Our dealers keep asking for a C-arm radiotherapy accelerator of our own, complete with treatment couch and on-board imaging, for regional hospitals. We'd build 150 a year. Dealers install them and look after them, so a failed drive has to come out by itself with hand tools. They need to sell under two million dollars, which leaves us 700,000 for parts and materials. Keep the machine under 13 t; the builders can leave a pit 350 mm deep. Our pulse modulator and console stay in their own cabinets. You get 230 V and chilled water.

Clinically: 6 MV X-rays and electrons up to 10 MeV, with the source 1 m from the isocentre because planning systems assume it. The isocentre can be no higher than 1.45 m, so that staff can reach. We want fields up to 400 by 400 mm there, edges shaped in steps of 6 mm or finer over the middle 180 mm, and no more than 4% getting through what's closed. Once round the patient in 75 s, all axes meeting within 1 mm. Leave 380 mm free above the isocentre, with 15 kg of accessories on the head. The couch takes 200 kg from 700 mm up to 1.5 m, swings 85° each way and has no metal in its first 850 mm. Images at least 180 mm across, with the treatment beam and with a low-energy one from the side, and the imaging gear out of the way otherwise. Meet IEC 60601-2-1; its 0.5% limit on head leakage is the hard one. If the head or an imager meets the patient, everything stops, and after a power cut we must still get the patient off.

We have plate and sheet cutting, welding, CNC machining, grinding, a metre-long vacuum furnace, moulding, a board line and paint, with foundries, forges, extruders and composite shops nearby. We don't handle lead.

---

## What turns, and what that loads

Everything on the gantry gets carried on its side and upside down. So each jaw, leaf and arm drive must lift its own load, and the gantry needs balancing. The couch's worst case is 200 kg at its lowest height. The isocentre limit governs the head: whatever stands above the isocentre must also pass under it.

## Fitting a long accelerator over a low isocentre

The guide has 24 copper cells of 52.5 mm, or 1.26 m. Upright over the target it would end 2.26 m from the isocentre, before the gun is added. I lay it along the gantry and bend the beam.

| Choice | Taken | Alternative | Why the alternative loses |
|---|---|---|---|
| Beam path | Level guide, 270° magnet | Upright guide | 2.26 m radius against a 1.45 m isocentre |
| Bend | 270° | 90° | Energies separate by 45 mm × their relative error, against 77 mm at the slit halfway round 270° |
| Couch lift | Double scissor | Telescopic column | About 300 mm is free at the 700 mm height; 800 mm of rise needs three moving tubes before any overlap |
| Couch lift | Double scissor | Single scissor | 1,028 mm between pivots at 50° needs 1.34 m bars and a pedestal to match |
| Imaging | Folding arms | Fixed panels | A panel 500 mm from the isocentre stands beside the patient all day |

The hood's crown sweeps about 1,270 mm. With the isocentre at 1,295 mm, the head passes about 25 mm over the floor. Turntable, bearing and chain therefore go into a 298 mm pit.

The bend radius is 45 mm and the gap 14 mm. At 6 MeV this takes 0.48 T × 0.014 m / µ0 = 5,400 ampere-turns; 10 MeV takes 8,700. The target slides back 40 mm for electrons, and a carousel brings in a flattening filter or a scattering foil.

## Stopping the beam without lead

I take tenth-value layers of 37 mm for tungsten and 100 mm for steel. A 60 mm leaf passes 10^(−60/37) = 2.4% in tungsten and 25% in steel, so leaves and jaws are tungsten.

The nose shield is 90 mm of tungsten. Equal steel would be 243 mm thick and stand through the hood. The deep slabs beside the target and round the primary collimator do have room, so they are steel. Tungsten there would more than double the roughly 440 kg in the machine, and the cost aim rules that out.

## Shaping the field

Two jaws swing on arcs about the target, two slide below them, and 120 leaves follow. Forty leaf pairs are 5 mm wide at the isocentre, which is a pitch of 2.5 mm at the leaves. Their 10 mm motors can't stand side by side at that pitch, so they stand in six staggered rows. Each leaf is a wedge whose flanks point at the target, with steps against leakage.

- Widest leaf: 62 cm³ of 95% tungsten alloy × 18 g/cm³ = 1.1 kg, or 11 N; its screw drive gives 15 N.
- Lower jaw: 120 × 312 × 78 mm, 52 kg, or 510 N; its drive gives 700 N.
- Collimator rotation: 18 N·m × 176/20 = 158 N·m, against an estimated 117 N·m with jaws and leaves all to one side.

## Turning the gantry

Two 150 mm steel slabs and two cheek weights balance the head. I estimate 1.2 kN·m at the worst angle, still to be tested. A 300 N·m worm gearmotor with a brake drives through a 17:120 chain and gives 2.1 kN·m. At 6°/s a turn takes 60 s.

The frame hangs on a preloaded cross-roller ring of 1,000 mm. The stand is shimmed and shifted until the axes meet.

## Arms that fold

The X-ray source stands 1,000 mm from the isocentre. Its panel's cover stands 500 mm beyond and the panel inside it about 530 mm, so 400 × 300 mm of panel see about 260 × 195 mm. The treatment beam's panel stands as far beyond the isocentre and sees the same.

The source with its housing weighs about 54 kg at 1.17 m, or 620 N·m. That already beats the 586 N·m of the actuator used in the other shoulders. This shoulder gets the next size, 819 N·m, for an estimated 800 N·m at full reach with the arm's own weight. Over a patient, 2% to spare on an estimate is too little, so it must go up another size, in a wider casting, once the arm is weighed with the bearings and pins that its joints still need. The other two shoulders' loads at full reach have yet to be worked out against their 586 N·m.

## Lifting the patient

Bars of 800 mm in two stages fold flat. At the bottom the screw moves 1 mm for about 20 mm of lift, so a rated 7 kN of patient and couch makes 141 kN. The ball screw jack bears 160 kN. An outer bar and a strap fork round each inner bar, which puts the 40 mm bolts in double shear. With 200 kg on the couch the screw pulls an estimated 130 kN and a middle pivot carries 98 kN: over two bushes of 40 × 20 mm that is 61 MPa, against 140 MPa allowed.

The top's free end is two 3 mm phenolic skins over foam in a phenolic frame. The rack under it is phenolic too.

## Materials and processes at 150 a year

| Pieces | Material | Process and what it asks |
|---|---|---|
| Base, stand and gantry plates | Mild steel S235 | Cut and welded; bearing seats machined afterwards |
| Deep shields, counterweights | Mild steel S235 | Cut, drilled; shield screws run through sleeves |
| Leaves, jaws, near shields | Tungsten | Milled from sintered blanks; 18,000 leaves a year, flanks ground |
| Guide cells | Copper | Turned, milled, brazed in two sections to suit the furnace, then joined by electron beam |
| Arm links | Aluminium A356 | Sand cast, 10 mm walls, 2.5% draft, seats milled |
| Collimator walls and deck | Aluminium 6061 | Cut, milled |
| Scissor bars, bolts | 42CrMo4 | Cut, reamed, turned |
| Covers | ABS V0 | Thermoformed from sheet, drafted, trimmed by router |
| Couch top | Phenolic laminate, foam | Routed, glued |

Klystron, gun, microwave window, X-ray tube, panels, bearings, actuators and slides are bought.

## Cables, water and stopping

A 400° wind-up carries power, data and water to the gantry, which turns ±185°. Arm cables run through the actuators' hollow shafts. Two cooling hairpins pass each cell four times: 3 kW into 8 l/min warms the water by about 5 K.

Touch guards on the three imager covers, and a laser guard that watches the gap under the collimator, drop drives and beam. Stop buttons act through two channels. A battery runs the couch's lift and slides after a power cut.

## Order of assembly and service

Base and turntable come first, then stand, bearing and chain, and then the gantry with its beam line. Collimator, head covers, arms, the remaining covers and the couch follow. With its board and clamp off, one leaf motor screws out of its nut alone. An arm's actuator is also the joint's bearing, so the arm beyond it must come off first. The carousel's motor is screwed down under the shields, which must be lifted to reach it. Both must change: each arm joint needs its own bearing and a locking pin, at some weight, and the carousel its own bearing and a motor that drives it from behind the shields.

## Check against the brief

| Target | Verdict |
|---|---|
| 13 t; 350 mm pit | Met: 11.6 t; 298 mm |
| 230 V, chilled water, own cabinets | Met for the connections; the heat into the water is still to be summed. The gantry, turntable and lift motors alone fill the 48 V supply (400 + 400 + 1,000 = 1,800 W), so it must grow or the controller must stagger the drives |
| Source at 1 m; isocentre under 1.45 m | Met: 1,000 mm; 1,295 mm |
| 6 MV, 10 MeV | To be tested; the magnet coils are rated for 10 MeV |
| 400 × 400 mm field | Missed: the round leaf tips leave 391 mm one way, and the primary cone cuts the corners at 249 mm radius. The carriages must draw back 3 mm further (4.5 mm × 504/1,000 = 2.3 mm), so their guides and drives must move out as much: each nut has only 2 mm behind it. Would cut corners do for you? A wider cone needs wider jaws and filter |
| 6 mm steps over 180 mm | Met: 5 mm over 200 mm |
| 4% through closed leaves | Missed where two round tips meet: 1 mm beside that line a ray crosses 25 mm of tungsten, which passes 21%, so closed pairs should meet under a jaw. Elsewhere 2.4%, up to 2.7% along the screw slot and 3.4% across the nut slot; joints between leaves to be tested |
| 75 s a turn | Met: 60 s |
| Axes within 1 mm | To be tested |
| 380 mm free; 15 kg | Met: 421 mm; the 6 mm latch pin sees 5 MPa |
| Couch 700 to 1,500 mm, ±85° | Met: 630 to 1,700 mm, ±95°; the bellows may touch 15 mm above the bottom, so they must fold flatter or the lower stop must rise |
| 200 kg | Jack and bushes hold; top and slides at full reach to be load tested |
| 850 mm without metal | Met: 970 mm |
| 180 mm images, gear folding away | Met: about 195 mm the short way |
| 0.5% head leakage | Missed by estimate: 1 to 1.8% along the target's water tunnel, perhaps 0.7% upward |
| Stop on contact | Missed: the head's flanks have no guard. They need touch guards too, as do the hood, the counterweights' covers and the elbows of both parked side arms, which could each crush a foot against the floor; stopping distances to be tested, and whether the floor itself sets the hood's guard off |
| Rest of IEC 60601-2-1 | Not shown: each clause needs its own sum or test |
| Patient off after a power cut | To be tested |
| Drives out singly | Missed for the arm joints and the carousel; met for the leaf motors; the others to be tried on the first machine, where the gantry needs a locking pin and the couch a prop before their drives come out |
| 700,000 dollars | Not costed; steel slabs, formed covers and the phenolic top serve it |
| 150 a year | Not shown: machine hours for the leaves and furnace time to be worked out |

No patient is treated before a leakage survey settles that tunnel. Its line needs at least 37 mm × log(1.8/0.5) = 21 mm more tungsten, and the way up at least 6 mm; the counterweights must follow.

Some other weak spots stay open. The magnet's even gap leaves energies at the slit's edge 3.6 mm off centre on the target ((135 mm of drift − 45 mm) × 4%), so the slit must narrow or the poles be graded. An arm joint run alone can bring links together, so the controller must sequence them. The arm castings have little feeding margin, so the first ones get X-rayed. Thin leaves take only light cuts, which costs machine time.

Not yet in the model that follows:

- Release waits for the head's tungsten, the touch guards, the source shoulder, the arm joints' bearings and pins, the carousel's bearing and drive, the carriages' guides and drives, the magnet's slit or poles, the couch's bellows or lower stop, the larger 48 V supply or staggered drives, and the gantry's pin and the couch's prop.

design.py (build123d, millimetres) builds the pieces and their assembly, and ends with product, the parts list, where each made piece names the folder of its shop programs. Part 1 of 8:

FILE: design.py
"""C-arm radiotherapy linear accelerator with multileaf collimator, three imaging arms and a scissor-lift couch.

Sizes count from the room's floor under the isocentre, and y runs along the gantry axis toward the stand.
The base frame is grouted into a pit, on whose floor the assembly stands.
A piece that is used once is drawn from the datum of its link; the gantry's datum is the isocentre.
"""
import functools
import math
from collections import defaultdict
from contextlib import contextmanager
from typing import NamedTuple

from build123d import *


ISO = 1295
TARGET = 1000
GANTRY = Pos(0, 0, ISO)
HERE = Pos(0, 0, 0)
HALF_TURN = Rot(0, 0, 180)
SIDES = (1, -1)
CUT, KEEP = Mode.SUBTRACT, Mode.INTERSECT
UP, DOWN, RIGHT, LEFT, BACK, FRONT = (0, 0, 1), (0, 0, -1), (1, 0, 0), (-1, 0, 0), (0, 1, 0), (0, -1, 0)
FAR = 4000

STEEL, C45, STAINLESS = "mild steel S235", "steel C45", "stainless steel 304"
TEMPERED = "alloy steel 42CrMo4"  # supplied quenched and tempered, yield 650 and over
ALU, ALU_SHEET, ALU_CAST = "aluminium 6061-T6", "aluminium 5052-H32", "aluminium A356"
LAMINATE = "ABS V0"
TUNGSTEN = "tungsten"  # sintered blanks of the machinable heavy alloy, 95 % tungsten with nickel and iron
BLUE, GREY, DARK, BLACK, CREAM = "#a3b6c0 paint", "#a9b1b5 paint", "#4a5056 paint", "#1b1c1e paint", "#dcdbcd paint"

PITCH = {3: 0.5, 4: 0.7, 5: 0.8, 6: 1, 8: 1.25, 10: 1.5, 12: 1.75, 16: 2, 20: 2.5}
CLEARANCE = {3: 3.4, 4: 4.5, 5: 5.5, 6: 6.6, 8: 9, 10: 11, 12: 13.5, 16: 17.5, 20: 22}
RUN_OUT = 3.2  # pitches of blind hole under a screw's tip: the tap's lead, and room for its chips
HEAD = {3: 5.5, 4: 7, 5: 8.5, 6: 10, 8: 13, 10: 16, 12: 18, 16: 24, 20: 30}


# ---------------------------------------------------------------- features

class Screws(NamedTuple):
    """A pattern of screws: the points under their heads, the way the heads look, and the thickness that they clamp.

    All are set with thread locker.
    """
    size: int
    length: float
    grip: float
    out: tuple
    points: list
    kind: str = "Screw"

    def at(self, *places):
        out = tuple(way(places[0], self.out))
        return self._replace(out=out, points=[spot(place, p) for place in places for p in self.points])

    def singly(self):
        return [self._replace(points=[p]) for p in self.points]

    def along(self, point, depth):
        return tuple(Vector(point) - Vector(self.out) * depth)

    def threads(self):
        return [{"male": False, "d": self.size, "pitch": PITCH[self.size], "from": self.along(p, self.grip), "to": self.along(p, self.length + 2 * PITCH[self.size])} for p in self.points]


def spot(place, point):
    return tuple((place * Pos(*point)).position)


def way(place, direction):
    return tuple(round(v, 9) for v in Vector(spot(place, direction)) - place.position)


def facing(point, out):
    return Plane(origin=point, z_dir=out).location


def grid(xs, ys, zs):
    each = lambda v: v if isinstance(v, (tuple, list, range)) else (v,)
    return [(x, y, z) for x in each(xs) for y in each(ys) for z in each(zs)]


def both(size, middle=0):
    return (middle - size, middle + size)


def polar(radius, angle):
    return (radius * math.cos(math.radians(angle)), radius * math.sin(math.radians(angle)))


def circle_of(radius, count, z, first=0):
    return [(*polar(radius, first + 360 * k / count), z) for k in range(count)]


def block(xs, ys, zs, mode=Mode.ADD):
    with Locations(tuple(sum(span) / 2 for span in (xs, ys, zs))):
        Box(*(abs(b - a) for a, b in (xs, ys, zs)), mode=mode)


def rod(d, start, end, mode=Mode.ADD):
    run = Vector(end) - Vector(start)
    with Locations(facing(start, run)):
        Cylinder(d / 2, run.length, align=(Align.CENTER, Align.CENTER, Align.MIN), mode=mode)


def disc(d, z0, z1, mode=Mode.ADD, at=(0, 0)):
    rod(d, (*at, z0), (*at, z1), mode)


def bores(pattern, d, start, end):
    with Locations(*[facing(pattern.along(p, (start + end) / 2), pattern.out) for p in pattern.points]):
        Cylinder(d / 2, end - start, mode=CUT)


def clear(*patterns, sunk=0):
    """Clearance holes, counterbored if the heads are sunk."""
    for s in patterns:
        bores(s, CLEARANCE[s.size], 0, s.grip)
        if sunk:
            bores(s, HEAD[s.size] + 1.5, -sunk, 0)


def tap(*patterns, through=0):
    """Tapped holes at their major diameter, blind or right through that thickness."""
    for s in patterns:
        bores(s, s.size, s.grip, s.grip + through if through else s.length + RUN_OUT * PITCH[s.size])


def dowel_holes(pattern):
    bores(pattern, pattern.size, 0, pattern.length + 4)


def sleeve_holes(pattern, seat=0):
    bores(pattern, SLEEVE_HOLE, 0, pattern.grip + seat)


def outline(points, radius=0):
    """A polygon with rounded corners."""
    with BuildSketch() as sketch:
        area = sum(a[0] * b[1] - a[1] * b[0] for a, b in zip(points, [*points[1:], points[0]]))
        Polygon(*(points if area > 0 else points[::-1]), align=None)
        if radius:
            fillet(sketch.vertices(), radius)
    return sketch.sketch


def oblong(us, vs, radius=0):
    return outline([(us[0], vs[0]), (us[1], vs[0]), (us[1], vs[1]), (us[0], vs[1])], radius)


def prism(sketch, axis, span, mode=Mode.ADD):
    """Extrudes a sketch in (y, z), (x, z) or (x, y) along "x", "y" or "z"."""
    low, high = sorted(span)
    plane = {"x": Plane.YZ.offset(low), "y": Plane.XZ.offset(-high), "z": Plane.XY.offset(low)}[axis]
    extrude(plane * sketch, amount=high - low, dir=plane.z_dir, mode=mode)


def lathe(points, mode=Mode.ADD):
    """Revolves a profile of (radius, z) about z."""
    revolve(Plane.XZ * outline(points), Axis.Z, mode=mode)


# ---------------------------------------------------------------- parts list

PIECES = {}


def listed(entry):
    def register(function):
        folder = function.__name__.removeprefix("make_")
        PIECES[folder.replace("_", " ").capitalize()] = entry if "bought" in entry else {"folder": folder, **entry}
        return functools.cache(function)
    return register


def threaded(tapped, threads):
    threads = [*threads, *(t for pattern in tapped for t in pattern.threads())]
    return {"threads": threads} if threads else {}


def made(material, finish, *tapped, threads=()):
    return listed({"material": material, "finish": finish, **threaded(tapped, threads)})


def bought(name, grams, finish, *tapped, threads=(), **more):
    return listed({"bought": name, "grams": grams, "finish": finish, **threaded(tapped, threads), **more})


def thread(male, d, start, end, pitch=None):
    return {"male": male, "d": d, "pitch": pitch or PITCH[d], "from": start, "to": end}


# ---------------------------------------------------------------- sizes: gantry covers

WALL, GAP, PAINT_T, GLUE_T = 4, 4, 0.05, 0.1
HALF = 510  # half the gantry's width
FACE_Y, FACE_TOP, FACE_BOTTOM, FACE_R = 1055, 325, -365, 35
SPLIT_Y, REAR_Y, REAR_HALF = 1304, 1720, 570
SWEEP = 1205  # radius of the counterweight cover about the gantry axis
BELLY_Y, SHELF_Z, BELLY_R = 770, -570, 170
RECESS_HALF, RECESS_TOP, RECESS_R = 292, -475, 1186
HUB_PANEL, HUB_CORNER, READOUT_D = (550, 505), 45, 365
HUB_PANEL_SCREWS = Screws(5, 12, 5, FRONT, grid(both(240), FACE_Y - 5, both(220)) + [(0, FACE_Y - 5, -220)], "Button screw")
SEAM_TILT, SEAM_Z = 2.5, 888  # the seam between hood and chin falls toward the stand
SEAM = Pos(0, 0, SEAM_Z) * Rot(-SEAM_TILT, 0, 0)
HOOD_END, CHIN_END, THROAT_END, THROAT_FOOT = 1288, 325, 1290, -514  # from the seam's datum
NECK_NOTCH = 275
DRAFT = 0.025
# The head's plan at the seam, from the nose back: x, y, then how far the hood leans in over 250 of height and the chin over 200 of depth
HEAD_PLAN = [(0, -507, 165, 72), (130, -491, 160, 70), (250, -436, 145, 66), (345, -350, 120, 56), (400, -235, 90, 36), (422, -90, 65, 16),
             (440, 100, 55, 8), (470, 340, 52, 5), (498, 620, 50, 5), (510, 900, 45, 5), (514, 1150, 42, 5), (515, 1420, 42, 5)]
HOOD_LIP, HOOD_LEAN = 4, [(-50, -0.06), (55, 0.11), (160, 0.46), (265, 0.92), (370, 1.38), (475, 1.8)]  # height, share of that lean
# The hood's crown from the seam's datum: y, height of the ridge, fall at 400 from the middle
CROWN = [(-560, -15, 150), (-450, 135, 155), (-340, 286, 160), (-120, 375, 135), (100, 381, 135), (320, 392, 125),
         (540, 399, 120), (760, 400, 112), (980, 398, 100), (1200, 394, 88), (1420, 390, 82)]
# The underside of head and throat: y, z
ARCH = [(-600, 714), (-200, 716), (150, 724), (420, 732), (640, 712), (830, 640), (965, 520), (1035, 400), (1062, 300), (1075, 200)]
RANGE_WINDOW = (both(160), (400, 470))
COLLIMATOR_R, COLLIMATOR_BOTTOM, COLLIMATOR_SEAM, COLLIMATOR_TOP = 398, 452, 612, 709


# ---------------------------------------------------------------- sizes: shared units

SEAT = 3  # depth of the pilot recess under each slewing ring
CHAIN_PITCH, ROLLER_D, SPROCKET_T = 25.4, 15.88, 15  # ISO 606 16B
DRIVE_TEETH, SENSOR_TEETH = 17, 12
DRIVE_HUB_D, DRIVE_HUB_L = 70, 45  # the key bears 95 MPa at the rated 300 N m
MOTOR_PLATE_T, MOTOR_SHAFT, MOTOR_PILOT, SPROCKET_OUT = 20, 40, 90, 40
DRIVE_COLLAR = SPROCKET_OUT + SPROCKET_T - DRIVE_HUB_L
MOTOR_SCREWS = Screws(12, 40, MOTOR_PLATE_T, UP, grid(both(55), both(55), MOTOR_PLATE_T))
MOTOR_PORTS = [((312, 0, -70), RIGHT), ((270, 49, -70), BACK)]
SLIDE_SHAFT, SLIDE_PILOT, PINION_OUT, PINION_T = 16, 36, 62, 20
PINION_HUB_T, PINION_RECESS = 14, 26
SLIDE_MOTOR_HOLES = both(22), both(22)
SLIDE_MOTOR_PORT = ((0, 162, -35), BACK)
MODULE, PINION_TEETH, BACKLASH = 3, 20, 0.15
PINION_R = MODULE * PINION_TEETH / 2
GUIDE_H, GUIDE_BLOCK, BLOCK_PITCH, TWIN_RAIL_SCREWS = 24, 44, 60, 4
BLOCK_SCREWS = Screws(4, 16, 8, DOWN, grid(both(15), both(12), GUIDE_H - 8))
NUT_SCREWS = Screws(3, 25, 18, DOWN, grid(0, both(9.5), GUIDE_H - 18))
SPINDLE_PORT, SPINDLE_END = ((0, 24, 12), BACK), ((70, 0, 12), RIGHT)
BOARD_T, BOARD_LIFT = 1.6, 8
NODE_BOARD, GANTRY_BOARD, STOP_BOARD, READOUT_BOARD = (150, 70), (150, 124), (230, 110), (220, 200)
NODE_PLUG, STOP_PLUGS, PLUG_PEG = (-60, -16), [(x, -24) for x in (-46, *range(-16, 60, 25))], (8.2, -8.5)  # pin 1 of each power header, and its peg from there
PLAIN_WASHERS = {5: (5.3, 15, 1.2), 6: (6.4, 18, 1.6), 8: (8.4, 24, 2), 10: (10.5, 20, 2), 16: (17.5, 56, 5), 20: (22, 72, 6)}  # under heads that bear on plastics, shields or weights
WASHER_T, PAD_T = 2.7, 5  # a rubber washer of 3, as squeezed; and a pad, which a cover's slant squeezes
DOWEL_D = 10


def stock_length(wanted):
    return min((8, 10, 12, 16, *range(20, 70, 5), *range(70, 160, 10), *range(160, 320, 20)), key=lambda length: abs(length - wanted))


class Ring(NamedTuple):
    """A sealed slewing ring: the outer ring stands on z = 0, and the inner ring stands 5 proud of it."""
    outside: float
    bore: float
    height: float
    screw: int
    count: int

    def radius(self, share):
        return (self.bore + (self.outside - self.bore) * share) / 2

    def outer_screws(self):
        grip = self.height - 6 - self.screw
        return Screws(self.screw, stock_length(grip + 1.3 * self.screw), grip, UP, circle_of(self.radius(0.8), self.count, grip, 180 / self.count))

    def inner_screws(self, grip, behind=False):
        z, out, first = (5 - grip, DOWN, 0) if behind else (self.height + grip, UP, 180 / self.count)
        return Screws(self.screw, stock_length(grip + 1.5 * self.screw), grip, out, circle_of(self.radius(0.2), self.count, z, first))


class Hub(NamedTuple):
    """A keyed seat on a shaft's end: a screw and a washer clamp the wheel against the shaft's collar."""
    d: float
    key: float
    screw: int
    washer: str
    washer_d: float
    washer_t: float

    def end_screw(self, top):
        grip = self.washer_t + 0.5
        return Screws(self.screw, stock_length(grip + 1.6 * self.screw), grip, UP, [(0, 0, top + self.washer_t)], "Button screw")


LIGHT_HUB, PINION_HUB, CHAIN_HUB = Hub(10, 3, 4, "End washer 16", 16, 1.5), Hub(SLIDE_SHAFT, 5, 6, "End washer 24", 24, 2), Hub(MOTOR_SHAFT, 12, 10, "End washer 55", 55, 5)


class Conflat(NamedTuple):
    """A knife-edge vacuum flange to ISO 3669, with its face on z = 0. Two are drawn face to face, and each bites 0.4 into the gasket."""
    outside: float
    thickness: float
    bore: float
    recess: float
    knife: float
    circle: float
    screw: int
    count: int

    def screws(self):
        return Screws(self.screw, stock_length(1.8 * self.thickness), self.thickness, UP, circle_of(self.circle / 2, self.count, self.thickness, 180 / self.count))


CF16, CF40, CF63 = Conflat(34, 7.6, 16, 21.4, 18.3, 27, 4, 6), Conflat(70, 12.7, 35, 48.3, 41.9, 58.7, 6, 6), Conflat(114, 17.5, 63, 82.5, 77.2, 92.1, 8, 8)
GASKET_T, KNIFE_SUNK, KNIFE_SLOPE = 2, 0.6, math.tan(math.radians(20))
WATER_BORE = 8


def pitch_radius(teeth):
    return CHAIN_PITCH / 2 / math.sin(math.pi / teeth)


def rollers(teeth, distance):
    """Roller centres of a chain round a wheel at the origin and the drive sprocket at y = -distance; and those of its right-hand straight."""
    large, small = pitch_radius(teeth), pitch_radius(DRIVE_TEETH)
    lean = math.degrees(math.asin((large - small) / distance))
    upper = [Vector(polar(large, 90 - 360 * k / teeth)) for k in range(round((90 + lean) * teeth / 360) + 1)]
    lower = [Vector(polar(small, 360 * k / DRIVE_TEETH - 90)) + Vector(0, -distance) for k in range(round((90 - lean) * DRIVE_TEETH / 360) + 1)]
    links = round((upper[-1] - lower[-1]).length / CHAIN_PITCH)
    straight = [lower[-1] + (upper[-1] - lower[-1]) * (k / links) for k in range(1, links)]
    right = [(p.X, p.Y) for p in lower + straight + upper[::-1]]
    return right + [(-x, y) for x, y in right[-2:0:-1]], straight


def slide_motor_screws(grip):
    return Screws(6, stock_length(grip + 11), grip, UP, grid(*SLIDE_MOTOR_HOLES, grip))


def rail_screws(stroke, wall, count=3):
    return Screws(4, stock_length(wall + 8), wall, DOWN, grid([round((stroke + 24) * k / (count - 1)) - 12 for k in range(count)], 0, -wall))


def spindle_screws(wall):
    return Screws(4, stock_length(wall + 8), wall, DOWN, grid(both(7), 0, -wall))


def board_screws(size):
    """One in each corner; the long stop board has two more in the middle, against the push on its fuses."""
    xs = [*both(size[0] / 2 - 5), *([0] if size == STOP_BOARD else [])]
    return Screws(3, 16, BOARD_T + BOARD_LIFT, UP, grid(xs, both(size[1] / 2 - 5), BOARD_T))


# ---------------------------------------------------------------- sizes: base frame, turntable, stand

FLUSH = 2  # rim, deck and sole stand this far over the screed
SOLE_T, BEAM, BEAM_WALL, BEAM_X, BEAM_YS = 50, (150, 250), 10, 545, (-620, 2860)  # in the pit
BEAM_TOP, PIT_HALF = FLUSH - SOLE_T, BEAM_X - BEAM[0] / 2
ROOM = Pos(0, 0, BEAM[1] - BEAM_TOP)  # the room's floor, from the floor of the pit
RIM_D, DECK_D, DECK_T, DISC_T, SPACER_T, BED_T = 1370, 1290, 6, 40, 15, 30
TABLE_RING, TABLE_TEETH, TABLE_CENTRES = Ring(700, 500, 70, 16, 12), 96, 760
DISC_TOP = FLUSH - DECK_T
TABLE_SPROCKET_Z = DISC_TOP - DISC_T - SPACER_T - SPROCKET_T
TABLE_SEAT = Pos(0, 0, TABLE_SPROCKET_Z - TABLE_RING.height)
BED_TOP = TABLE_SEAT.position.Z + SEAT
TABLE_SCREWS = TABLE_RING.inner_screws(SPROCKET_T + SPACER_T + DISC_T - 17)
DECK_SCREWS = Screws(5, 12, 3, UP, circle_of(600, 6, FLUSH - 3), "Button screw")
RISER, RISER_T, COUCH_BASE_T = (both(190), (-590, -380)), 15, 30
COUCH_BASE_TOP = DISC_TOP + RISER_T + COUCH_BASE_T
COUCH_SCREWS = Screws(20, 70, RISER_T + COUCH_BASE_T, UP, grid((-168, -125, 125, 168), (-555, -420), COUCH_BASE_TOP))
CABLE_WELL = (both(25), (-560, -410))
TABLE_LOOP_SCREWS = Screws(8, 25, 10, UP, circle_of(205, 4, BED_TOP + 10, 45))
TABLE_LOOP_HUB_SCREWS = Screws(8, 45, DISC_T - 9, UP, grid(both(50), 0, DISC_TOP - 9))
TABLE_LOOP_IN, TABLE_LOOP_OUT = [((0, 172, BED_TOP - depth), BACK) for depth in (55, 85)], ((0, -42, DISC_TOP - 15), FRONT)
ENCODER_AT, ENCODER_TOP = Pos(0, 0, BED_TOP - BED_T), DISC_TOP - 50
ENCODER_SCREWS, ENCODER_PORT = Screws(5, 16, 5, DOWN, circle_of(42, 3, -5, 60)), ((45, 0, -25), RIGHT)
ENCODER_SHAFT_SCREW = Screws(5, 50, 40, UP, [(0, 0, ENCODER_TOP + 40)])

STAND_HALF, STAND_BACK, STAND_TOP, SKIN_T = 622, 2860, 2350, 1.5
FOOT_T, STAND_SHIM_T, FRAME_T, FRONT_T = 35, 5, 40, 60
FOOT_TOP, STAND_INSIDE, ROOF_Z = FLUSH + STAND_SHIM_T + FOOT_T, STAND_HALF - FRAME_T, STAND_TOP - WALL - 60
GANTRY_RING, GANTRY_TEETH, GANTRY_CENTRES, RING_Y = Ring(1000, 760, 70, 20, 12), 120, 820, 1760
STAND_FRONT = RING_Y - SEAT
GANTRY_SEAT = Pos(0, RING_Y, ISO) * Rot(90, 0, 0)
DRUM_T, HUB_T = 90, 60
WHEEL_Y = RING_Y - 5 + DRUM_T + SPROCKET_T
GANTRY_WHEEL = Pos(0, WHEEL_Y, ISO) * Rot(90, 0, 0)
DRUM_SCREWS, HUB_SCREWS = GANTRY_RING.inner_screws(DRUM_T + SPROCKET_T, behind=True), GANTRY_RING.inner_screws(HUB_T - SEAT - 22)
STAND_PADS, STAND_HOLE_D, STAND_WASHER_T = [Pos(p) for p in grid(both(530), (1960, 2750), FLUSH)], 28, 6  # the stand can be shifted 4 each way
PAD_SCREWS = Screws(20, 90, STAND_SHIM_T + FOOT_T + STAND_WASHER_T, UP, grid(0, both(55), STAND_SHIM_T + FOOT_T + STAND_WASHER_T))
STAND_SCREWS = PAD_SCREWS.at(*STAND_PADS)
JACKING_HOLES = Screws(20, 0, 0, UP, [(0, 0, STAND_SHIM_T + FOOT_T)]).at(*STAND_PADS)
DRIVE_PLATE_Y = WHEEL_Y + SPROCKET_OUT
DRIVE_PLATE_SCREWS = Screws(16, 50, MOTOR_PLATE_T, BACK, grid(both(330), DRIVE_PLATE_Y, (420, 700)))
SENSOR_SCREWS = Screws(4, 30, MOTOR_PLATE_T, UP, grid(both(20), 0, MOTOR_PLATE_T))
SENSOR_PORT = ((0, 0, -72), DOWN)
SHOE_PLAY, SHOE_CROWN, SHOE_H = 0.5, 150, SPROCKET_OUT + SPROCKET_T - 1 - MOTOR_PLATE_T
SHOE_AT = Pos(0, pitch_radius(SENSOR_TEETH) + ROLLER_D / 2 + SHOE_PLAY, MOTOR_PLATE_T)
SHOE_SCREWS = Screws(6, 50, SHOE_H, UP, grid(both(22), 17, SHOE_H))
WINDUP_T, BRIDGE_T = 160, 20
WINDUP_HUB_SCREWS = Screws(10, 30, SPROCKET_T, UP, circle_of(200, 6, SPROCKET_T))
WINDUP_SCREWS = Screws(10, 35, BRIDGE_T, DOWN, grid(both(300), both(140), -WINDUP_T - BRIDGE_T))
BRIDGE_SCREWS = Screws(10, 50, FRAME_T - 12, RIGHT, grid(STAND_HALF - 12, (-140, 0, 140), -WINDUP_T - BRIDGE_T / 2))
WINDUP_IN = [((x, 270, -WINDUP_T - 12), DOWN) for x in (-120, -60, 60, 120, -180, -225, 0)]  # bus, mains, water out, water back, beam link, images, guards
WINDUP_OUT = [((*polar(140, angle), 12), UP) for angle in (200, 160, 50, 20, 130, 250, 275, 225, 350)]  # the same, and two outlets of the switched mains
WINDUP_EARTH = ((-260, -220, -WINDUP_T), DOWN), ((*polar(135, -45), 0), UP)
GUIDE_BORE, GUIDE_WALL = (72.14, 34.04), 2.03  # WR-284
FLANGE, FLANGE_T = (114.3, 76.2), 10  # CPR-284F, which is IEC 60154 UDR 32
FLANGE_SCREWS = Screws(6, 20, FLANGE_T, UP, grid((-32.54, 0, 32.54), both(29.57), FLANGE_T) + grid(both(48.61), both(14.68), FLANGE_T))
JOINT_SCREWS = Screws(8, 30, 15, DOWN, circle_of(88, 4, -WINDUP_T - BRIDGE_T - 15, 45))
JOINT_FRONT, JOINT_BACK, CIRCULATOR_BACK, KLYSTRON_PORT_Y, KLYSTRON_Y = 1830, 2120, 2330, 2480, 2570
TANK_TOP, SOLENOID_TOP, SHELF_TOP = 560, 1180, 1760
TANK_SCREWS = Screws(12, 35, 12, UP, grid(both(275), both(190, KLYSTRON_Y), FOOT_TOP + 12))
SOLENOID_SCREWS = Screws(12, 35, 15, UP, circle_of(222, 4, TANK_TOP + 15, 45)).at(Pos(0, KLYSTRON_Y))
KLYSTRON_SCREWS = Screws(10, 30, 15, UP, circle_of(120, 4, SOLENOID_TOP + 15, 45)).at(Pos(0, KLYSTRON_Y))
COOLER_SCREWS = Screws(10, 25, 8, UP, grid((340, 470), (2100, 2620), FOOT_TOP + 8))
COOLER_PORTS = [((x, y, FOOT_TOP + 712), UP) for x, y in ((380, 2180), (430, 2180), (380, 2330), (430, 2330), (480, 2260))]
FLOW_SWITCHES = [Plane(origin=mouth, x_dir=FRONT, z_dir=out).location for mouth, out in COOLER_PORTS[1:4:2]]  # on the two returns
FLOW_WATER, FLOW_SIGNAL = ((0, 0, 62), UP), ((28, 0, 28), RIGHT)
KLYSTRON_WATER = [((72, KLYSTRON_Y, z), RIGHT) for z in (1480, 1560)]
KLYSTRON_DRIVE = ((0, KLYSTRON_Y + 82, 1240), BACK)
SOLENOID_PORT, SOLENOID_WATER = ((0, KLYSTRON_Y - 212, 720), FRONT), [((212, KLYSTRON_Y, z), RIGHT) for z in (1000, 1120)]
CIRCULATOR_Y = (JOINT_BACK + CIRCULATOR_BACK) / 2
CIRCULATOR_WATER = [((67, CIRCULATOR_Y, z), RIGHT) for z in both(35, ISO)]
GAS_SWITCH = ((0, CIRCULATOR_Y, ISO + 72), UP)
SITE_WATER_X, SITE_WATER_ZS = 410, (450, 510)  # the building's chilled water takes the heat away
INLET_EARTH, STUD_SEAT, EARTH_Y, EARTH_ZS = ((-445, 2675, 200), FRONT), 6, 2300, (1960, 2200)
CASES = {piece: Pos(x, 2560, SHELF_TOP) for piece, x in (("Drive supply", -390), ("Contactor box", -130), ("Klystron driver", 130), ("Motion controller", 390))}
CASE_SCREWS = Screws(6, 12, 3, UP, grid(both(112), both(130), 3))
CASE_PORTS = [((x, -172, 50), FRONT) for x in (-75, -25, 25, 75)] + [((x, 172, 50), BACK) for x in (-75, -25, 25, 75)]
STOP_BOARD_AT = Pos(-200, 2200, SHELF_TOP + BOARD_LIFT)
INLET_SCREWS = Screws(8, 20, 4, UP, grid(-400, (2630, 2655), FOOT_TOP + 4))
INLET_PORTS = [((x, y, FOOT_TOP + 262), UP) for x, y in ((-430, 2700), (-430, 2760), (-430, 2820), (-370, 2800))]
CONSOLE_PORTS = [((-495, y, FOOT_TOP + 262), UP) for y in range(2690, 2790, 25)]  # beam link, images, trigger, controller
DOOR_ZS = (90, ROOF_Z - 32)
DOOR_SCREWS = Screws(6, 16, SKIN_T, RIGHT, grid(STAND_HALF + SKIN_T, both(480, (STAND_FRONT + STAND_BACK) / 2), (130, sum(DOOR_ZS) / 2, DOOR_ZS[1] - 40)), "Button screw")
DOOR_TURN = Pos(0, STAND_FRONT + STAND_BACK) * Rot(0, 0, 180)
BACK_SCREWS = Screws(6, 16, SKIN_T, BACK, grid(both(STAND_INSIDE + 9), STAND_BACK + SKIN_T, (150, 1170, 2200)), "Button screw")
ROOF_T = 20
ROOF_SCREWS = Screws(12, 40, ROOF_T, UP, grid(both(STAND_INSIDE + 20), both(400, (STAND_FRONT + STAND_BACK) / 2), ROOF_Z))
PULSE_PORT, HEATER_PORT = (((x, KLYSTRON_Y - 257, z), FRONT) for x, z in ((-165, 440), (-215, 220)))
HV_SOCKET, PULSE_SOCKET, HV_ENGAGED = 20, 42, 10
PLUG_LENGTHS = {"High voltage plug": 55, "Pulse plug": 85}
# Holes that hold a plate on the machine's table
CLAMPING = {"Bed plate": Screws(8, 0, BED_T, UP, grid(both(400), both(370), BED_TOP)), "Stand front": Screws(8, 0, FRONT_T, FRONT, grid(both(420), STAND_FRONT, both(500, ISO))),
            "Turntable disc": Screws(8, 0, DISC_T, UP, circle_of(450, 4, DISC_TOP, 45)), "Stand frame": Screws(8, 0, FRAME_T, RIGHT, grid(STAND_HALF, (1900, 2720), both(200, ISO)))}
CAP_POSTS = grid(both(450), (1950, 2700), ROOF_Z)


def post_holes(points, out):
    """The tapped holes that cover posts stand in."""
    return Screws(10, 16, 0, out, points)


def post_screws(points, out, length, pads=0):
    grip = WALL + 2 * pads
    return Screws(6, stock_length(grip + 12), grip, out, [tuple(Vector(p) + Vector(out) * (length + grip)) for p in points], "Button screw")


def sensor_places():
    """Each potentiometer's sprocket meets a roller of one straight of the gantry chain."""
    straight = rollers(GANTRY_TEETH, GANTRY_CENTRES)[1]
    inward = (straight[1] - straight[0]).normalized().rotate(Axis.Z, 90)
    centre, turn = straight[8] + inward * pitch_radius(SENSOR_TEETH), math.degrees(math.atan2(inward.Y, inward.X)) + 90
    return [Pos(side * centre.X, centre.Y, -SPROCKET_OUT) * Rot(0, 0, side * turn) for side in SIDES]


# ---------------------------------------------------------------- sizes: gantry frame and beam line

INSIDE, SIDE_T = 310, 40
OUTSIDE = INSIDE + SIDE_T
HUB_SEAT = Pos(0, RING_Y, 0) * Rot(90, 0, 0)
HUB_Y = RING_Y - GANTRY_RING.height + SEAT - HUB_T
COLUMN_Y = FACE_Y + WALL + 60
SIDE_OUTLINE = [(-190, 790), (600, 790), (880, 680), (COLUMN_Y, 420), (COLUMN_Y, -350), (812, -570), (812, -1128), (HUB_Y, -1128), (HUB_Y, 1120), (-110, 1120), (-190, 1050)]
HEAD_RING = Ring(520, 400, 45, 8, 12)
HEAD_SEAT = Pos(0, 0, 815) * Rot(180, 0, 0)
HEAD_ZS = (HEAD_SEAT.position.Z - SEAT, HEAD_SEAT.position.Z - SEAT + 40)
SHIELD_ZS = (HEAD_ZS[1] + 60, HEAD_ZS[1] + 130)
SHIELD_PLATE_T = 15
# The thin walls before and behind the target are tungsten. The deep slabs beside it and round the primary collimator are steel on sleeved screws
SLEEVE_HOLE, SLEEVE_D, SLEEVE_WALL, SLEEVE_SEAT = 32, 31.75, 4.8, 5
GEAR_TEETH = 176
HEAD_MOTOR = Pos(0, MODULE * GEAR_TEETH / 2 + PINION_R, HEAD_SEAT.position.Z - HEAD_RING.height + PINION_OUT) * Rot(0, 180, 0)
HEAD_MOTOR_SCREWS = slide_motor_screws(HEAD_MOTOR.position.Z - HEAD_ZS[0]).at(HEAD_MOTOR)
REEL_SCREWS = Screws(6, 50, HEAD_ZS[1] - HEAD_ZS[0], UP, grid((125, 145), 262, HEAD_ZS[1]))
SHIELD_SCREWS = Screws(20, 160, SHIELD_ZS[1] - HEAD_ZS[1], UP, grid(both(240), (-215, 175), SHIELD_ZS[1]))
CHAMBER_SCREWS = Screws(4, 12, 4, UP, circle_of(80, 4, HEAD_ZS[1] + 4, 45))
CHAMBER_PORTS = [((x, 84, HEAD_ZS[1] + 12), BACK) for x in (-22, 0, 22)]  # bias, dose 1, dose 2
GUN_SUPPLY, PUMP_SUPPLY, DOSE_INPUTS = CASE_PORTS[6], CASE_PORTS[4], [*CASE_PORTS[5:7], ((0, 172, 80), BACK)]
CAROUSEL_AT, CAROUSEL_R, CAROUSEL_Z, CAROUSEL_T = Pos(0, -110, HEAD_ZS[0]), 110, 66, 8
CAROUSEL_SCREWS = Screws(4, 50, HEAD_ZS[1] - HEAD_ZS[0], UP, grid(both(22), 0, HEAD_ZS[1] - HEAD_ZS[0]))
CAROUSEL_PORTS = [((40, 0, -18), RIGHT), ((-40, 0, -18), LEFT)]
MIRROR_Z, MIRROR_T, MIRROR_SPAN, MIRROR_HALF = 805, 3, (-55, 92), 50
MIRROR_AT = Plane(origin=(0, 0, MIRROR_Z), x_dir=(1, 0, -1), z_dir=(-1, 0, -1)).location
MIRROR_SCREWS = Screws(4, 10, MIRROR_T, UP, grid(55, both(85), 0))
MIRROR_FEET = [spot(MIRROR_AT, (x, y, -MIRROR_T)) for x, y, z in MIRROR_SCREWS.points]
MIRROR_POST_SCREWS = Screws(6, 50, HEAD_ZS[1] - HEAD_SEAT.position.Z, UP, [(x, y, HEAD_ZS[1]) for x, y, z in MIRROR_FEET])
LAMP_X = MIRROR_Z - TARGET  # the lamp stands as far from the mirror as the target does
LAMP_SCREWS, LAMP_PORT = Screws(4, 12, 4, DOWN, grid(LAMP_X + 22, both(40), HEAD_SEAT.position.Z - 4)), ((LAMP_X + 35, -27, MIRROR_Z - 7), FRONT)
RANGE_AIM = Rot(math.degrees(math.atan2(sum(RANGE_WINDOW[1]) / 2, 1017)), 0, 0)  # y runs from the isocentre through the lens
RANGE_BAR_T, RANGE_BAR_Z = 6, 385
RANGE_BAR_SCREWS = Screws(6, 20, RANGE_BAR_T, FRONT, grid(both(INSIDE + SIDE_T / 2), COLUMN_Y - RANGE_BAR_T, RANGE_BAR_Z))
RANGE_SCREWS = Screws(5, 10, 4, FRONT, grid(both(14), COLUMN_Y - RANGE_BAR_T - 4, RANGE_BAR_Z))
RANGE_PORT = (spot(RANGE_AIM, (-28, 1180, 0)), LEFT)
SCANNER_X, SCANNER_EYE = 90, (1078, sum(RANGE_WINDOW[1]) / 2)
SCANNER_SCREWS = RANGE_SCREWS._replace(points=grid(both(42, SCANNER_X), COLUMN_Y - RANGE_BAR_T - 4, RANGE_BAR_Z))
SCANNER_PORT = ((SCANNER_X, 1095, RANGE_BAR_Z - 30), DOWN)
FILTER_PLACES = [Rot(0, 0, angle) * Pos(0, CAROUSEL_R, CAROUSEL_T) for angle in (0, 120, 240)]
FILTER_SCREWS = Screws(4, 10, 3, UP, grid(both(38.5), 0, 3))
CONE_ANGLE, CONE_D = 14, 110
CONE_SCREWS = Screws(5, 16, 5, UP, circle_of(65, 4, SHIELD_ZS[1] + 5, 45))
TARGET_STROKE, TARGET_ZS, TARGET_BORE = 40, (TARGET - 7, TARGET + 9), 96
TARGET_SCREWS = Screws(4, 25, 16, UP, grid(both(8), 100, TARGET_ZS[1]))
TARGET_WAYS = [Pos(0, 16, sum(TARGET_ZS) / 2) * Rot(0, 0, -21 * side) * Rot(-90, 0, 0) * Pos(0, 0, TARGET_BORE) for side in SIDES]  # the mouths of two water bores that meet beside the spot
TARGET_DRIVE_SCREWS = Screws(5, 16, 5, UP, grid(both(30), (165, 195), SHIELD_ZS[1] + 5))
TARGET_PORT = ((0, 262, TARGET), BACK)
GUIDE_Z, BEND_R = 1090, 45
MAGNET = Plane(origin=(0, -BEND_R, GUIDE_Z + BEND_R), x_dir=BACK, z_dir=RIGHT).location
MAGNET_FLIP = Plane(origin=(0, 0, 0), x_dir=FRONT, z_dir=DOWN).location
YOKE, YOKE_T, POLE_R, COIL_R, POLE_GAP = 112, 100, 62, 90, 7
POLE_BACK, POLE_CORNER, COIL_W, COIL_FOOT, COIL_TOP = 13, 30, 25, POLE_GAP + 0.5, 70  # the sector's edges stand back by the reach of their fringe field
SLIT_RADII, SLIT_JAW_R = (44, 50), 10
COIL_LEAD, *COIL_WATER = [((*polar(POLE_R + COIL_W / 2, angle), YOKE_T + 2), UP) for angle in (135, 115, 155)]
SLAB_T, SLAB_TOP = 100, 1170
SHIM_T = INSIDE - YOKE_T - 2 * SLAB_T
YOKE_TIE_SCREW, YOKE_DOWELS = Screws(12, 110, YOKE_T - 14, UP, [(-96, 68, YOKE_T - 14)]), [(-95, 95), (85, -85)]
YOKE_SCREWS = Screws(20, 280, OUTSIDE - YOKE_T, UP, [(-85, -85, OUTSIDE), (85, -85, OUTSIDE), (85, 85, OUTSIDE)])
SLAB_SCREWS = YOKE_SCREWS._replace(points=YOKE_SCREWS.points[:2]).at(MAGNET)
END_SHIELD_T, NOSE_HALF, NOSE_Y = 90, 205, -235
NOSE_SCREWS = Screws(16, 120, SLAB_T, UP, grid(both(110), NOSE_Y, SHIELD_ZS[1] + SLAB_T))
REAR_SHIELD_HALF, REAR_SHIELD_YS = 215, (78, 78 + END_SHIELD_T)
TARGET_TUNNELS, DRIFT_TUNNEL = [(75, TARGET + 12), (26, TARGET + 19)], (8, GUIDE_Z + 8)  # half width and top: for the target with its hoses, its drive, and the drift tube
REAR_SHIELD_SCREWS = Screws(16, 220, 2 * SLAB_T, UP, grid(both(160), sum(REAR_SHIELD_YS) / 2, SHIELD_ZS[1] + 2 * SLAB_T))
CELL, CELL_D, IRIS_D, SPIGOT = 52.5, 110, 10.06, 4  # half a wave at 2856 MHz; each web is two spigots thick
CAVITY_D, POST_GAP = 79.5, 5.5  # with their coupling slots, main and side cavities both ring at 2856 MHz
SIDE_SEAT, SIDE_X, SIDE_BORE, SIDE_POST, SIDE_DEPTH, SIDE_HALF = 37, 52, 40, 12, 14, 18
DIMPLE_D, DIMPLE_WALL = 11, 2  # each cell is tuned after brazing, by denting this wall
GUIDE_Y, FRONT_CELLS, REAR_CELLS = 290, 16, 7
COUPLER_Y, COUPLER, WINDOW_H, WINDOW_NECK_H = GUIDE_Y + (FRONT_CELLS + 0.5) * CELL, 60, 115, 15
# The feed runs at full section down to the cavity's wall, and opens into it by a slot with lips 2 thick, trimmed at the cold test to a coupling of 1.8
FEED_FLOOR, FEED_SLOT, FEED_CORNER = 40, 24, 3.2
ANODE_T, ANODE_Z = 5, -20
GUN_SEAL = Pos(0, 0, ANODE_T + CF63.thickness)
GUN_PORT = ((47, 0, 105), RIGHT)
WINDOW_NECK = Pos(0, COUPLER_Y, GUIDE_Z - COUPLER) * Rot(180, 0, 0)
WINDOW_FOOT = WINDOW_NECK * Pos(0, 0, WINDOW_NECK_H + WINDOW_H)
PUMP_TUBE_D, PUMP_SEAT_D, PUMP_NIPPLE_L, PUMP_NIPPLE_SEAT, PUMP_XS = 38, 38.1, 63, 5, (-270, -170)
PUMP_SEAL, VALVE_SEAL = facing((PUMP_NIPPLE_SEAT - COUPLER - PUMP_NIPPLE_L, COUPLER_Y, GUIDE_Z), LEFT), facing((sum(PUMP_XS) / 2, COUPLER_Y - 75, GUIDE_Z), FRONT)
PUMP_PORT = ((-190, COUPLER_Y + 62, GUIDE_Z), BACK)
WAVEGUIDE_BEND, NIPPLE_PORT, ELBOW_PORT, TARGET_WAY_D = 200, ((0, 0, 14), UP), ((22, 0, 10), RIGHT), 10
# At a duty of 0.001 the guide's walls take 3 kW. Two hairpins pass each cell four times, to and fro, so that 8 l/min warm by 5 K and leave both ends equally warm
COOLING_D, COOLING_YS, COOLING_GROOVE_D = 12, (GUIDE_Y - 2, 1500), 12.1
COOLING_CRANK, COOLING_BEND, COOLING_RUN = 25, 30, 30  # the hairpin's bow leans out round the gun: angle, radius, straight
COOLING_X, COOLING_Z = polar(CELL_D / 2, 38)
CHAMBER_REACH = YOKE + 6
DECK_ZS, SADDLE_YS, SADDLE_T = (935, 955), (GUIDE_Y + 6 * CELL, GUIDE_Y + 14 * CELL), 20
SADDLE_SCREWS = Screws(10, 40, 20, DOWN, grid(both(60), 0, DECK_ZS[0]))
STRAP_SCREWS = Screws(10, 90, 72, UP, grid(both(100), 0, GUIDE_Z + 46))
FOCUS_YS = (1300, 1500)
FOCUS_SCREWS = Screws(10, 30, 12, UP, grid(both(135), (1330, 1470), DECK_ZS[1] + 12))
FOCUS_PORT = ((127, 1400, GUIDE_Z), RIGHT)
RECESS_BACK, BACK_T, WEIGHT_T, WEIGHT_SUNK, CHEEK_WEIGHT_T = 1350, 30, 150, 25, 120
WEIGHT_GRIP = 2 * WEIGHT_T - WEIGHT_SUNK
WEIGHT_SCREWS = Screws(20, 300, WEIGHT_GRIP, BACK, grid(both(200), RECESS_BACK + BACK_T + WEIGHT_GRIP, (-640, -1000)))
CHEEK_WEIGHT_Y, CHEEK_WEIGHT_Z = 1380, -830
CHEEK_WEIGHT_SCREWS = Screws(20, 160, CHEEK_WEIGHT_T, RIGHT, grid(OUTSIDE + CHEEK_WEIGHT_T, both(210, CHEEK_WEIGHT_Y), both(170, CHEEK_WEIGHT_Z)))
RACK_AT = [Plane(origin=(side * OUTSIDE, 1490, 640), x_dir=(0, side, 0), z_dir=(side, 0, 0)).location for side in SIDES]
GANTRY_BOARD_AT = Plane(origin=(-INSIDE + BOARD_LIFT, 1450, -290), x_dir=BACK, z_dir=RIGHT).location
FLANK_X, FLANK_T, FLANK_YS = HALF - 5, 20, (FACE_Y + FACE_R + 8, SPLIT_Y)
SHOULDER_OUT, SHOULDER_Y, IMAGER_Z = 160, 1200, -460
# Each shoulder's frame: z is the joint axis, and its bracket's foot lies toward -x
SHOULDERS = {"detector": Pos(FLANK_X + SHOULDER_OUT, SHOULDER_Y), "source": Pos(-FLANK_X - SHOULDER_OUT, SHOULDER_Y) * HALF_TURN,
             "imager": Plane(origin=(0, RECESS_BACK - SHOULDER_OUT, IMAGER_Z), x_dir=FRONT, z_dir=RIGHT).location}
FOOT_SCREWS = Screws(16, 40, 20, RIGHT, grid(20 - SHOULDER_OUT, (42, -42), (-100, -270)))
FOOT_HOLE_Z = -170
FLANK_TURN = Pos(0, 2 * SHOULDER_Y) * HALF_TURN
# Cover posts on the side plates: length, y, z
POSTS = {"Hood": [(60, -113, 930), (100, 270, 930), (145, 1010, 956)], "Chin": [(60, -79, 840), (100, 261, 840)], "Throat": [(145, 730, 840), (145, 1150, 432)],
         "Belly": [(145, 1064, -620), (145, 1064, -1000)], "Rear": [(180, 1505, 1000), (180, 1505, 330), (180, 1505, -520)]}
FACE_POSTS = grid(both(INSIDE + SIDE_T / 2), COLUMN_Y, (-320, 295))
READOUT_AT = Plane(origin=(0, FACE_Y + WALL + BOARD_LIFT + 20, 0), x_dir=RIGHT, z_dir=FRONT).location
READOUT_PLATE_SCREWS = Screws(6, 16, 3, FRONT, grid(both(INSIDE + SIDE_T / 2), COLUMN_Y - 3, both(70)))
SHELF = Pos(0, BELLY_Y, SHELF_Z) * Rot(math.degrees(math.atan2(FACE_BOTTOM - SHELF_Z, FACE_Y - BELLY_Y)), 0, 0)
SHELF_SCREWS = Screws(8, 14, WALL, UP, grid((-200, -67, 67, 200), 190, 0) + grid((-150, 0, 150), 245, 0) + grid((-260, -87, 87, 260), 325, 0), "Button screw")
TRIM_X, NAME_PLATE = 495.6, (both(88), (808, 878))
CLAMPING["Hub plate"] = Screws(8, 0, HUB_T, FRONT, grid(both(385), HUB_Y, both(400)))
CLAMPING["Magnet yoke"] = Screws(8, 0, YOKE_T, DOWN, grid(-101, both(45), 0) + grid(both(45), 101, 0))
CLAMPING["Head plate"] = Screws(8, 0, HEAD_ZS[1] - HEAD_ZS[0], UP, grid(both(150), (-300, 480), HEAD_ZS[1]))
# What the router cuts out of the formed covers, seen along their pull
CUTOUTS = {"Chin": oblong(both(NECK_NOTCH), (-NECK_NOTCH, 900), NECK_NOTCH - 1), "Face cover": Circle(READOUT_D / 2 - 18),
           "Belly": oblong(both(RECESS_HALF), (-FAR, RECESS_TOP)) & Circle(RECESS_R)}
PULL_X, PULL_R, PULLS = 352, 9, {"Wide pull": (21, (-775, -712)), "Narrow pull": (10, (-935, -860))}  # half its width, its ends
CUTOUTS["Belly"] = fillet(CUTOUTS["Belly"].vertices(), 10) + [oblong(both(half, x), zs, PULL_R) for x in both(PULL_X) for half, zs in PULLS.values()]


def side_posts(cover, side):
    return [(length, (side * OUTSIDE, y, z)) for length, y, z in POSTS[cover]]


def mirrored(pattern):
    return pattern._replace(out=(-pattern.out[0], *pattern.out[1:]), points=[(-x, y, z) for x, y, z in pattern.points])


def mirror_post_at(foot):
    return Plane(origin=foot, x_dir=UP, z_dir=RIGHT).location

def cell_at(k):
    """A cell's frame: z runs from its web toward the gun, and x to the side cavity over that web. These lie left and right in turn, but both of the coupler's on the right."""
    return Plane(origin=(0, GUIDE_Y + k * CELL, GUIDE_Z), x_dir=(SIDES[(k + (k > FRONT_CELLS)) % 2], 0, 0), z_dir=BACK).location


# ---------------------------------------------------------------- sizes: collimator

FIELD = 50  # each jaw as drawn, from the beam's axis, projected to the isocentre
GEAR_TOP = HEAD_SEAT.position.Z - HEAD_RING.height
PLATE_ZS, PLATE_R, NECK_D = (690, 705), 392, 450
NECK_SCREWS = HEAD_RING.inner_screws(GEAR_TOP - PLATE_ZS[0] - 9).at(HEAD_SEAT)
NECK_DOWELS = Screws(DOWEL_D, 90, 0, DOWN, circle_of(213, 2, PLATE_ZS[0]))  # centre deck, neck and gear on the bearing
REEL_HUB_SCREWS = Screws(4, 25, PLATE_ZS[1] - PLATE_ZS[0], DOWN, circle_of(234, 4, PLATE_ZS[0], 20))
REEL_IN, REEL_OUT = ((135, 284, 785), BACK), ((0, -234, 676), DOWN)
WALL_Y, WALL_T, WALL_HALF, WALL_BOTTOM = 180, 12, 335, COLLIMATOR_BOTTOM + WALL
WALL_SCREWS = Screws(6, 30, PLATE_ZS[1] - PLATE_ZS[0], UP, grid((-245, -315, 245, 315), WALL_Y + WALL_T / 2, PLATE_ZS[1]), "Button screw")
UPPER_RADII, UPPER_ANGLE, UPPER_HALF, ARC_R = (280, 358), 20, 90, 298  # at full overtravel, a jaw's back still lies outside the primary cone
UPPER_RANGE, UPPER_AT = [round(math.degrees(math.atan(edge / TARGET)), 1) for edge in (-100, 200)], round(math.degrees(math.atan(FIELD / TARGET)), 1)
ARC_BLOCK_AT, ARC_BLOCK_HALF, UPPER_NUT = 11.5, 4, (340, 2)
CROSS_X = UPPER_HALF + GUIDE_H
ARC_FRAME = Plane(origin=(CROSS_X, 0, TARGET), x_dir=DOWN, z_dir=LEFT).location  # about the target; angles turn toward -y
ARC_RAIL_SCREWS = Screws(4, 20, WALL_T, DOWN, [(*polar(ARC_R, angle), -WALL_T) for angle in (-10, 0, 10)])
ARC_BLOCK_SCREWS = BLOCK_SCREWS._replace(points=[(*polar(r, angle), GUIDE_H - 8) for r in both(12, ARC_R) for angle in both(2.5)])
ARC_MIDDLE = ARC_BLOCK_AT + sum(UPPER_RANGE) / 2
CROSS_SCREWS = Screws(6, 25, WALL_T, BACK, grid(both(CROSS_X + WALL_T / 2), WALL_Y + WALL_T, (650, 678)))
# Jaws and carriages are driven at one edge. Two blocks on each rail take that moment as a couple: 85 N m of a jaw on its side make 0.7 kN a block
LOWER_ZS, LOWER_WIDTH, LOWER_BLOCK_X, LOWER_RAIL_Z, LOWER_NUT_X, LOWER_NUT_Z = (555, 633), 120, 36, 573, 55, 612
LOWER_FACE_R, LOWER_APEX = 360, 626
LOWER_RANGE, LOWER_AT = (-8, 82), 20  # -20 to 200 projected
LEAF_Z, LEAF_H, LEAF_L, LEAF_TIP_R, LEAF_TRAVEL, LEAF_PLAY, LEAF_STEP = 496, 60, 160, 80, 75, 0.1, 0.3
GROOVE, TONGUE = 1.5, 1.4  # each leaf runs in its own groove, so that the plays don't add up when the bank lies on its side
STEP_GAP, LEAF_LUG = 0.5, (4, 5)  # between the steps of two neighbours; length and height of the lug that ends a leaf's travel
LEAF_WIDTHS, LEAF_FOCUS = {"Centre": (20, 5), "Outer": (9, 10), "End": (1, 14)}, TARGET - LEAF_Z  # how many lie on each side of the axis, and their width at the isocentre
BANK = [kind for kinds in (reversed(LEAF_WIDTHS), LEAF_WIDTHS) for kind in kinds for _ in range(LEAF_WIDTHS[kind][0])]
LEAF_ROWS = (-25, -5, 15, -15, 5, 25)
CARRIAGE_BACK, CARRIAGE_TRAVEL, CARRIAGE_AT = 100, 125, 60  # where the tips of fully drawn-back leaves stand
CHEEK_XS, CHEEK_YS, MOTOR_WALL_T = (5, LEAF_L), (122, WALL_Y - GUIDE_H), 8
CHEEK_BLOCK, CHEEK_NUT = (75, -14), (150, 16)
COMB_T, COMB_ZS, COMB_LET_IN, COMB_FLOOR = 6, (-38, 52), 3, LEAF_H / 2 + GROOVE + 1.9
COMB_XS = (15, LEAF_L - LEAF_LUG[0] - LEAF_TRAVEL - COMB_T)
COMB_SCREWS = Screws(3, 25, 18, BACK, grid(COMB_T / 2, CHEEK_YS[0] + COMB_LET_IN + 18, (-20, 0, 20)))
MOTOR_WALL_SCREWS = Screws(5, 20, MOTOR_WALL_T, RIGHT, grid(LEAF_L + MOTOR_WALL_T, both(135), both(18)))
LEAF_MOTOR_L, LEAF_BOARD, LEAF_BOARD_Z, LEAF_SOCKET_H = 45, (240, 74), 5, 4.5
LEAF_SPACER, LEAF_CLAMP_T, LEAF_FLATS, LEAF_PINS = 35, 8, 7, grid(both(0.635), both(0.635), 0)
LEAF_CLAMP_ZS = (-BOARD_LIFT - LEAF_CLAMP_T, -BOARD_LIFT)  # from the board
LEAF_BOARD_AT = Plane(origin=(LEAF_L + MOTOR_WALL_T + LEAF_SPACER - LEAF_CLAMP_ZS[0], 0, LEAF_BOARD_Z), x_dir=BACK, z_dir=RIGHT).location
LEAF_BOARD_SCREWS = board_screws(LEAF_BOARD)._replace(length=25, grip=BOARD_T - LEAF_CLAMP_ZS[0])
SPINDLE_L = 155
HEAD_BOARD_AT = Plane(origin=(0, -WALL_Y - WALL_T - BOARD_LIFT, 520), x_dir=RIGHT, z_dir=FRONT).location
MOUNT_T, MOUNT_R, MOUNT_SUNK, PORT_HALF, TRAY_END = 12, 270, 6.5, 125, 160
MOUNT_FACE = COLLIMATOR_BOTTOM - MOUNT_T
MOUNT_SCREWS = Screws(6, 25, MOUNT_T - MOUNT_SUNK + WALL, DOWN, grid(both(40), both(WALL_Y + WALL_T / 2), MOUNT_FACE + MOUNT_SUNK))
TRAY_RAIL = [(x, MOUNT_FACE - z) for x, z in ((168, 0), (192, 0), (192, 15), (156, 15), (156, 8), (168, 8))]
TRAY_RAIL_SCREWS = Screws(6, 25, 15, DOWN, grid(180, (-120, 0, 120), MOUNT_FACE - 15), "Button screw")
TRAY_STOPS, TRAY_STOP_SCREWS = [Pos(x, TRAY_END + 10, MOUNT_FACE) for x in both(110)], Screws(6, 25, 15, DOWN, grid(both(15), 0, -15), "Button screw")
LATCH_AT, LATCH_SCREWS = Pos(192, -60, MOUNT_FACE), Screws(5, 25, 15, DOWN, grid(20, both(14), -15), "Button screw")
LATCH_PIN = (-30, 0, -4.5), (0, 0, -4.5)
BAND_ANGLES, BAND_Z = (45, 135, 225, 315), 697
EYE = (105, 52)  # half its width and height
CUTOUTS["Collimator bowl"] = oblong(both(PORT_HALF + 20), both(PORT_HALF + 20), 10)


def on_wall(x, z, side=1):
    """A frame on the inside of a long wall: z stands off the wall, x runs with the leaves."""
    return Plane(origin=(x, side * WALL_Y, z), x_dir=RIGHT, z_dir=(0, -side, 0)).location


def on_cross_wall(side, angle):
    """A frame about the target on the inside of a cross wall, turned toward the jaw at +y."""
    return (HERE if side > 0 else HALF_TURN) * ARC_FRAME * Rot(0, 0, -side * angle)


def leaf_angle(kind):
    """The angle that one leaf fills, seen from the target."""
    edge = 0
    for name, (count, width) in LEAF_WIDTHS.items():
        if name == kind:
            return math.degrees(math.atan((edge + count * width) / TARGET) - math.atan(edge / TARGET)) / count
        edge += count * width


BANK_ANGLE = sum(map(leaf_angle, BANK)) / 2


def fanned(angle):
    """A leaf's frame in its bank, turned about the target."""
    return Pos(0, 0, LEAF_FOCUS) * Rot(angle, 0, 0) * Pos(0, 0, -LEAF_FOCUS)


def leaves():
    """Each leaf of a bank: its kind, the angle of its middle, and the height of its screw."""
    edge = -BANK_ANGLE
    for k, kind in enumerate(BANK):
        yield kind, edge + leaf_angle(kind) / 2, LEAF_ROWS[k % len(LEAF_ROWS)]
        edge += leaf_angle(kind)


LEAF_MOTORS = [spot(LEAF_BOARD_AT.inverse() * fanned(angle), (0, 0, row))[:2] for kind, angle, row in leaves()]  # on the board


def band_screw(angle):
    return Screws(6, 20, 10.7, RIGHT, [(PLATE_R + 10.7, 0, BAND_Z)], "Button screw").at(Rot(0, 0, angle))


UPPER_NUT_AT = Pos(UPPER_NUT[0], 0) * Rot(0, 0, -90)
UPPER_DRIVE_AT = on_cross_wall(1, UPPER_NUT[1] + sum(UPPER_RANGE) / 2) * UPPER_NUT_AT * Pos(80, -1.9)
LOWER_RAIL_X = LOWER_BLOCK_X + LOWER_RANGE[0]
LOWER_STROKE = LOWER_RANGE[1] - LOWER_RANGE[0]
LOWER_DRIVE_AT = on_wall(185, LOWER_NUT_Z)
CARRIAGE_RAIL_X = CHEEK_BLOCK[0] + CARRIAGE_BACK - CARRIAGE_TRAVEL
CARRIAGE_DRIVE_AT = on_wall(CHEEK_NUT[0] + CARRIAGE_BACK + 20, LEAF_Z + CHEEK_NUT[1])


def twin_rail_screws(stroke):
    return rail_screws(stroke + BLOCK_PITCH, WALL_T, TWIN_RAIL_SCREWS)


def twin_block_screws(x, z, side):
    return BLOCK_SCREWS.at(on_wall(x, z, side), on_wall(x + BLOCK_PITCH, z, side))


def wall_rail_screws():
    rails = [(LOWER_STROKE, LOWER_RAIL_X, LOWER_RAIL_Z), (CARRIAGE_TRAVEL, CARRIAGE_RAIL_X, LEAF_Z + CHEEK_BLOCK[1])]
    return [twin_rail_screws(stroke).at(on_wall(x, z), HALF_TURN * on_wall(x, z, -1)) for stroke, x, z in rails]


# ---------------------------------------------------------------- sizes: imaging arms

UPPER_ARM, FOREARM, LINK_H, LINK_R, WRIST_R, LINK_GAP, LINK_Z = 600, 480, 197, 100, 82, 10, -15
LINK_WALL, LINK_FLOOR, LID_T = 10, 12, 3
SHELF_TOP_Z, BRACKET_HALF, BRACKET_T = LINK_Z - LINK_GAP, 85, 30
# Parked angles of upper arm, forearm and hand in the shoulder's frame, and each joint's range from there
ARMS = {"detector": ((-37, 182, 0), [(-67, 0), (-2, 135), (-170, 2)]), "source": ((-44, 90, 180), [(0, 99), (-99, 2)]), "imager": ((90, 287, 90), [(-76, 1), (-1, 160), (-180, 1)])}
# Parked, the side arms turn 25 clear of the floor and the stand. The imager's face reaches from 1000 to 1730 under the target
UNFOLDED = {"detector shoulder": -26, "detector elbow": 86, "detector wrist": -150, "source shoulder": 93.5, "source elbow": -93.5, "imager shoulder": -49, "imager elbow": 113, "imager wrist": -154}
WRIST_T, HAND_YS, PANEL_FACE, PANEL_DEPTH, PANEL_HALF, PANEL_X, PANEL_SHIFT = 20, (-112, -100), -210, 118, 280, 235, 150
TRAY_YS, TRAY_HALF = (HAND_YS[0] - GUIDE_H - 12, HAND_YS[0] - GUIDE_H), 272
HAND_AT = {"detector": (0, 0), "imager": (28, -70)}  # from the wrist
HAND_SCREWS = Screws(8, 30, 12, FRONT, grid((-35, 10, 55, 100), HAND_YS[0], LINK_Z + WRIST_T / 2))
PANEL_RAIL_XS, PANEL_DRIVE_Z = both(85, PANEL_X), 185
DETECTOR_SCREWS = Screws(6, 20, 12, BACK, grid(both(190, PANEL_X), TRAY_YS[1], both(200)))
PANEL_FRONT = TRAY_YS[0] - 34
DETECTOR_PORTS = [((398, TRAY_YS[1] + 12, 235), DOWN), ((380, TRAY_YS[1] + 12, 247), LEFT), ((PANEL_X - 205, PANEL_FRONT + 12, 140), LEFT)]  # arm, shift drive, touch guard
FOIL_T, GUARD_PORT = 0.2, ((-20, 0, 8), LEFT)
GUARD_H = PANEL_FRONT - PANEL_FACE - WALL - FOIL_T
PANEL_GUARD_AT = Plane(origin=(90, PANEL_FRONT, 225), x_dir=RIGHT, z_dir=FRONT).location  # outside the panel's field
TRAY_EDGES = [(grid(both(170, PANEL_X), sum(TRAY_YS) / 2, side * TRAY_HALF), (0, 0, side)) for side in SIDES]
FOCUS, SOURCE_XS, SOURCE_YS, SOURCE_HALF = (55, -264), (-30, 390), (-385, -90), 270
SOURCE_BACK, SOURCE_HOLE = SOURCE_YS[1] - 12, (140, 30)
SOURCE_PLATE_SCREWS = Screws(10, 35, 12, FRONT, grid((5, 65, 125, 185), SOURCE_BACK, SHELF_TOP_Z + WRIST_T / 2))
TUBE_SCREWS = Screws(10, 30, 12, BACK, grid((30, 90), SOURCE_YS[1], (-150, 60, 150)))
OIL_COOLER_SCREWS = Screws(8, 20, 6, BACK, grid((130, 240), SOURCE_YS[1] + 6, -235))
TUBE_PORTS = [((x, y, -142), DOWN) for x, y in ((250, FOCUS[1]), (300, FOCUS[1]), (200, -325))]  # bus, mains, touch guard
SOURCE_GUARD_AT = Plane(origin=(290, SOURCE_YS[0] + WALL + FOIL_T + GUARD_H, -80), x_dir=UP, z_dir=FRONT).location
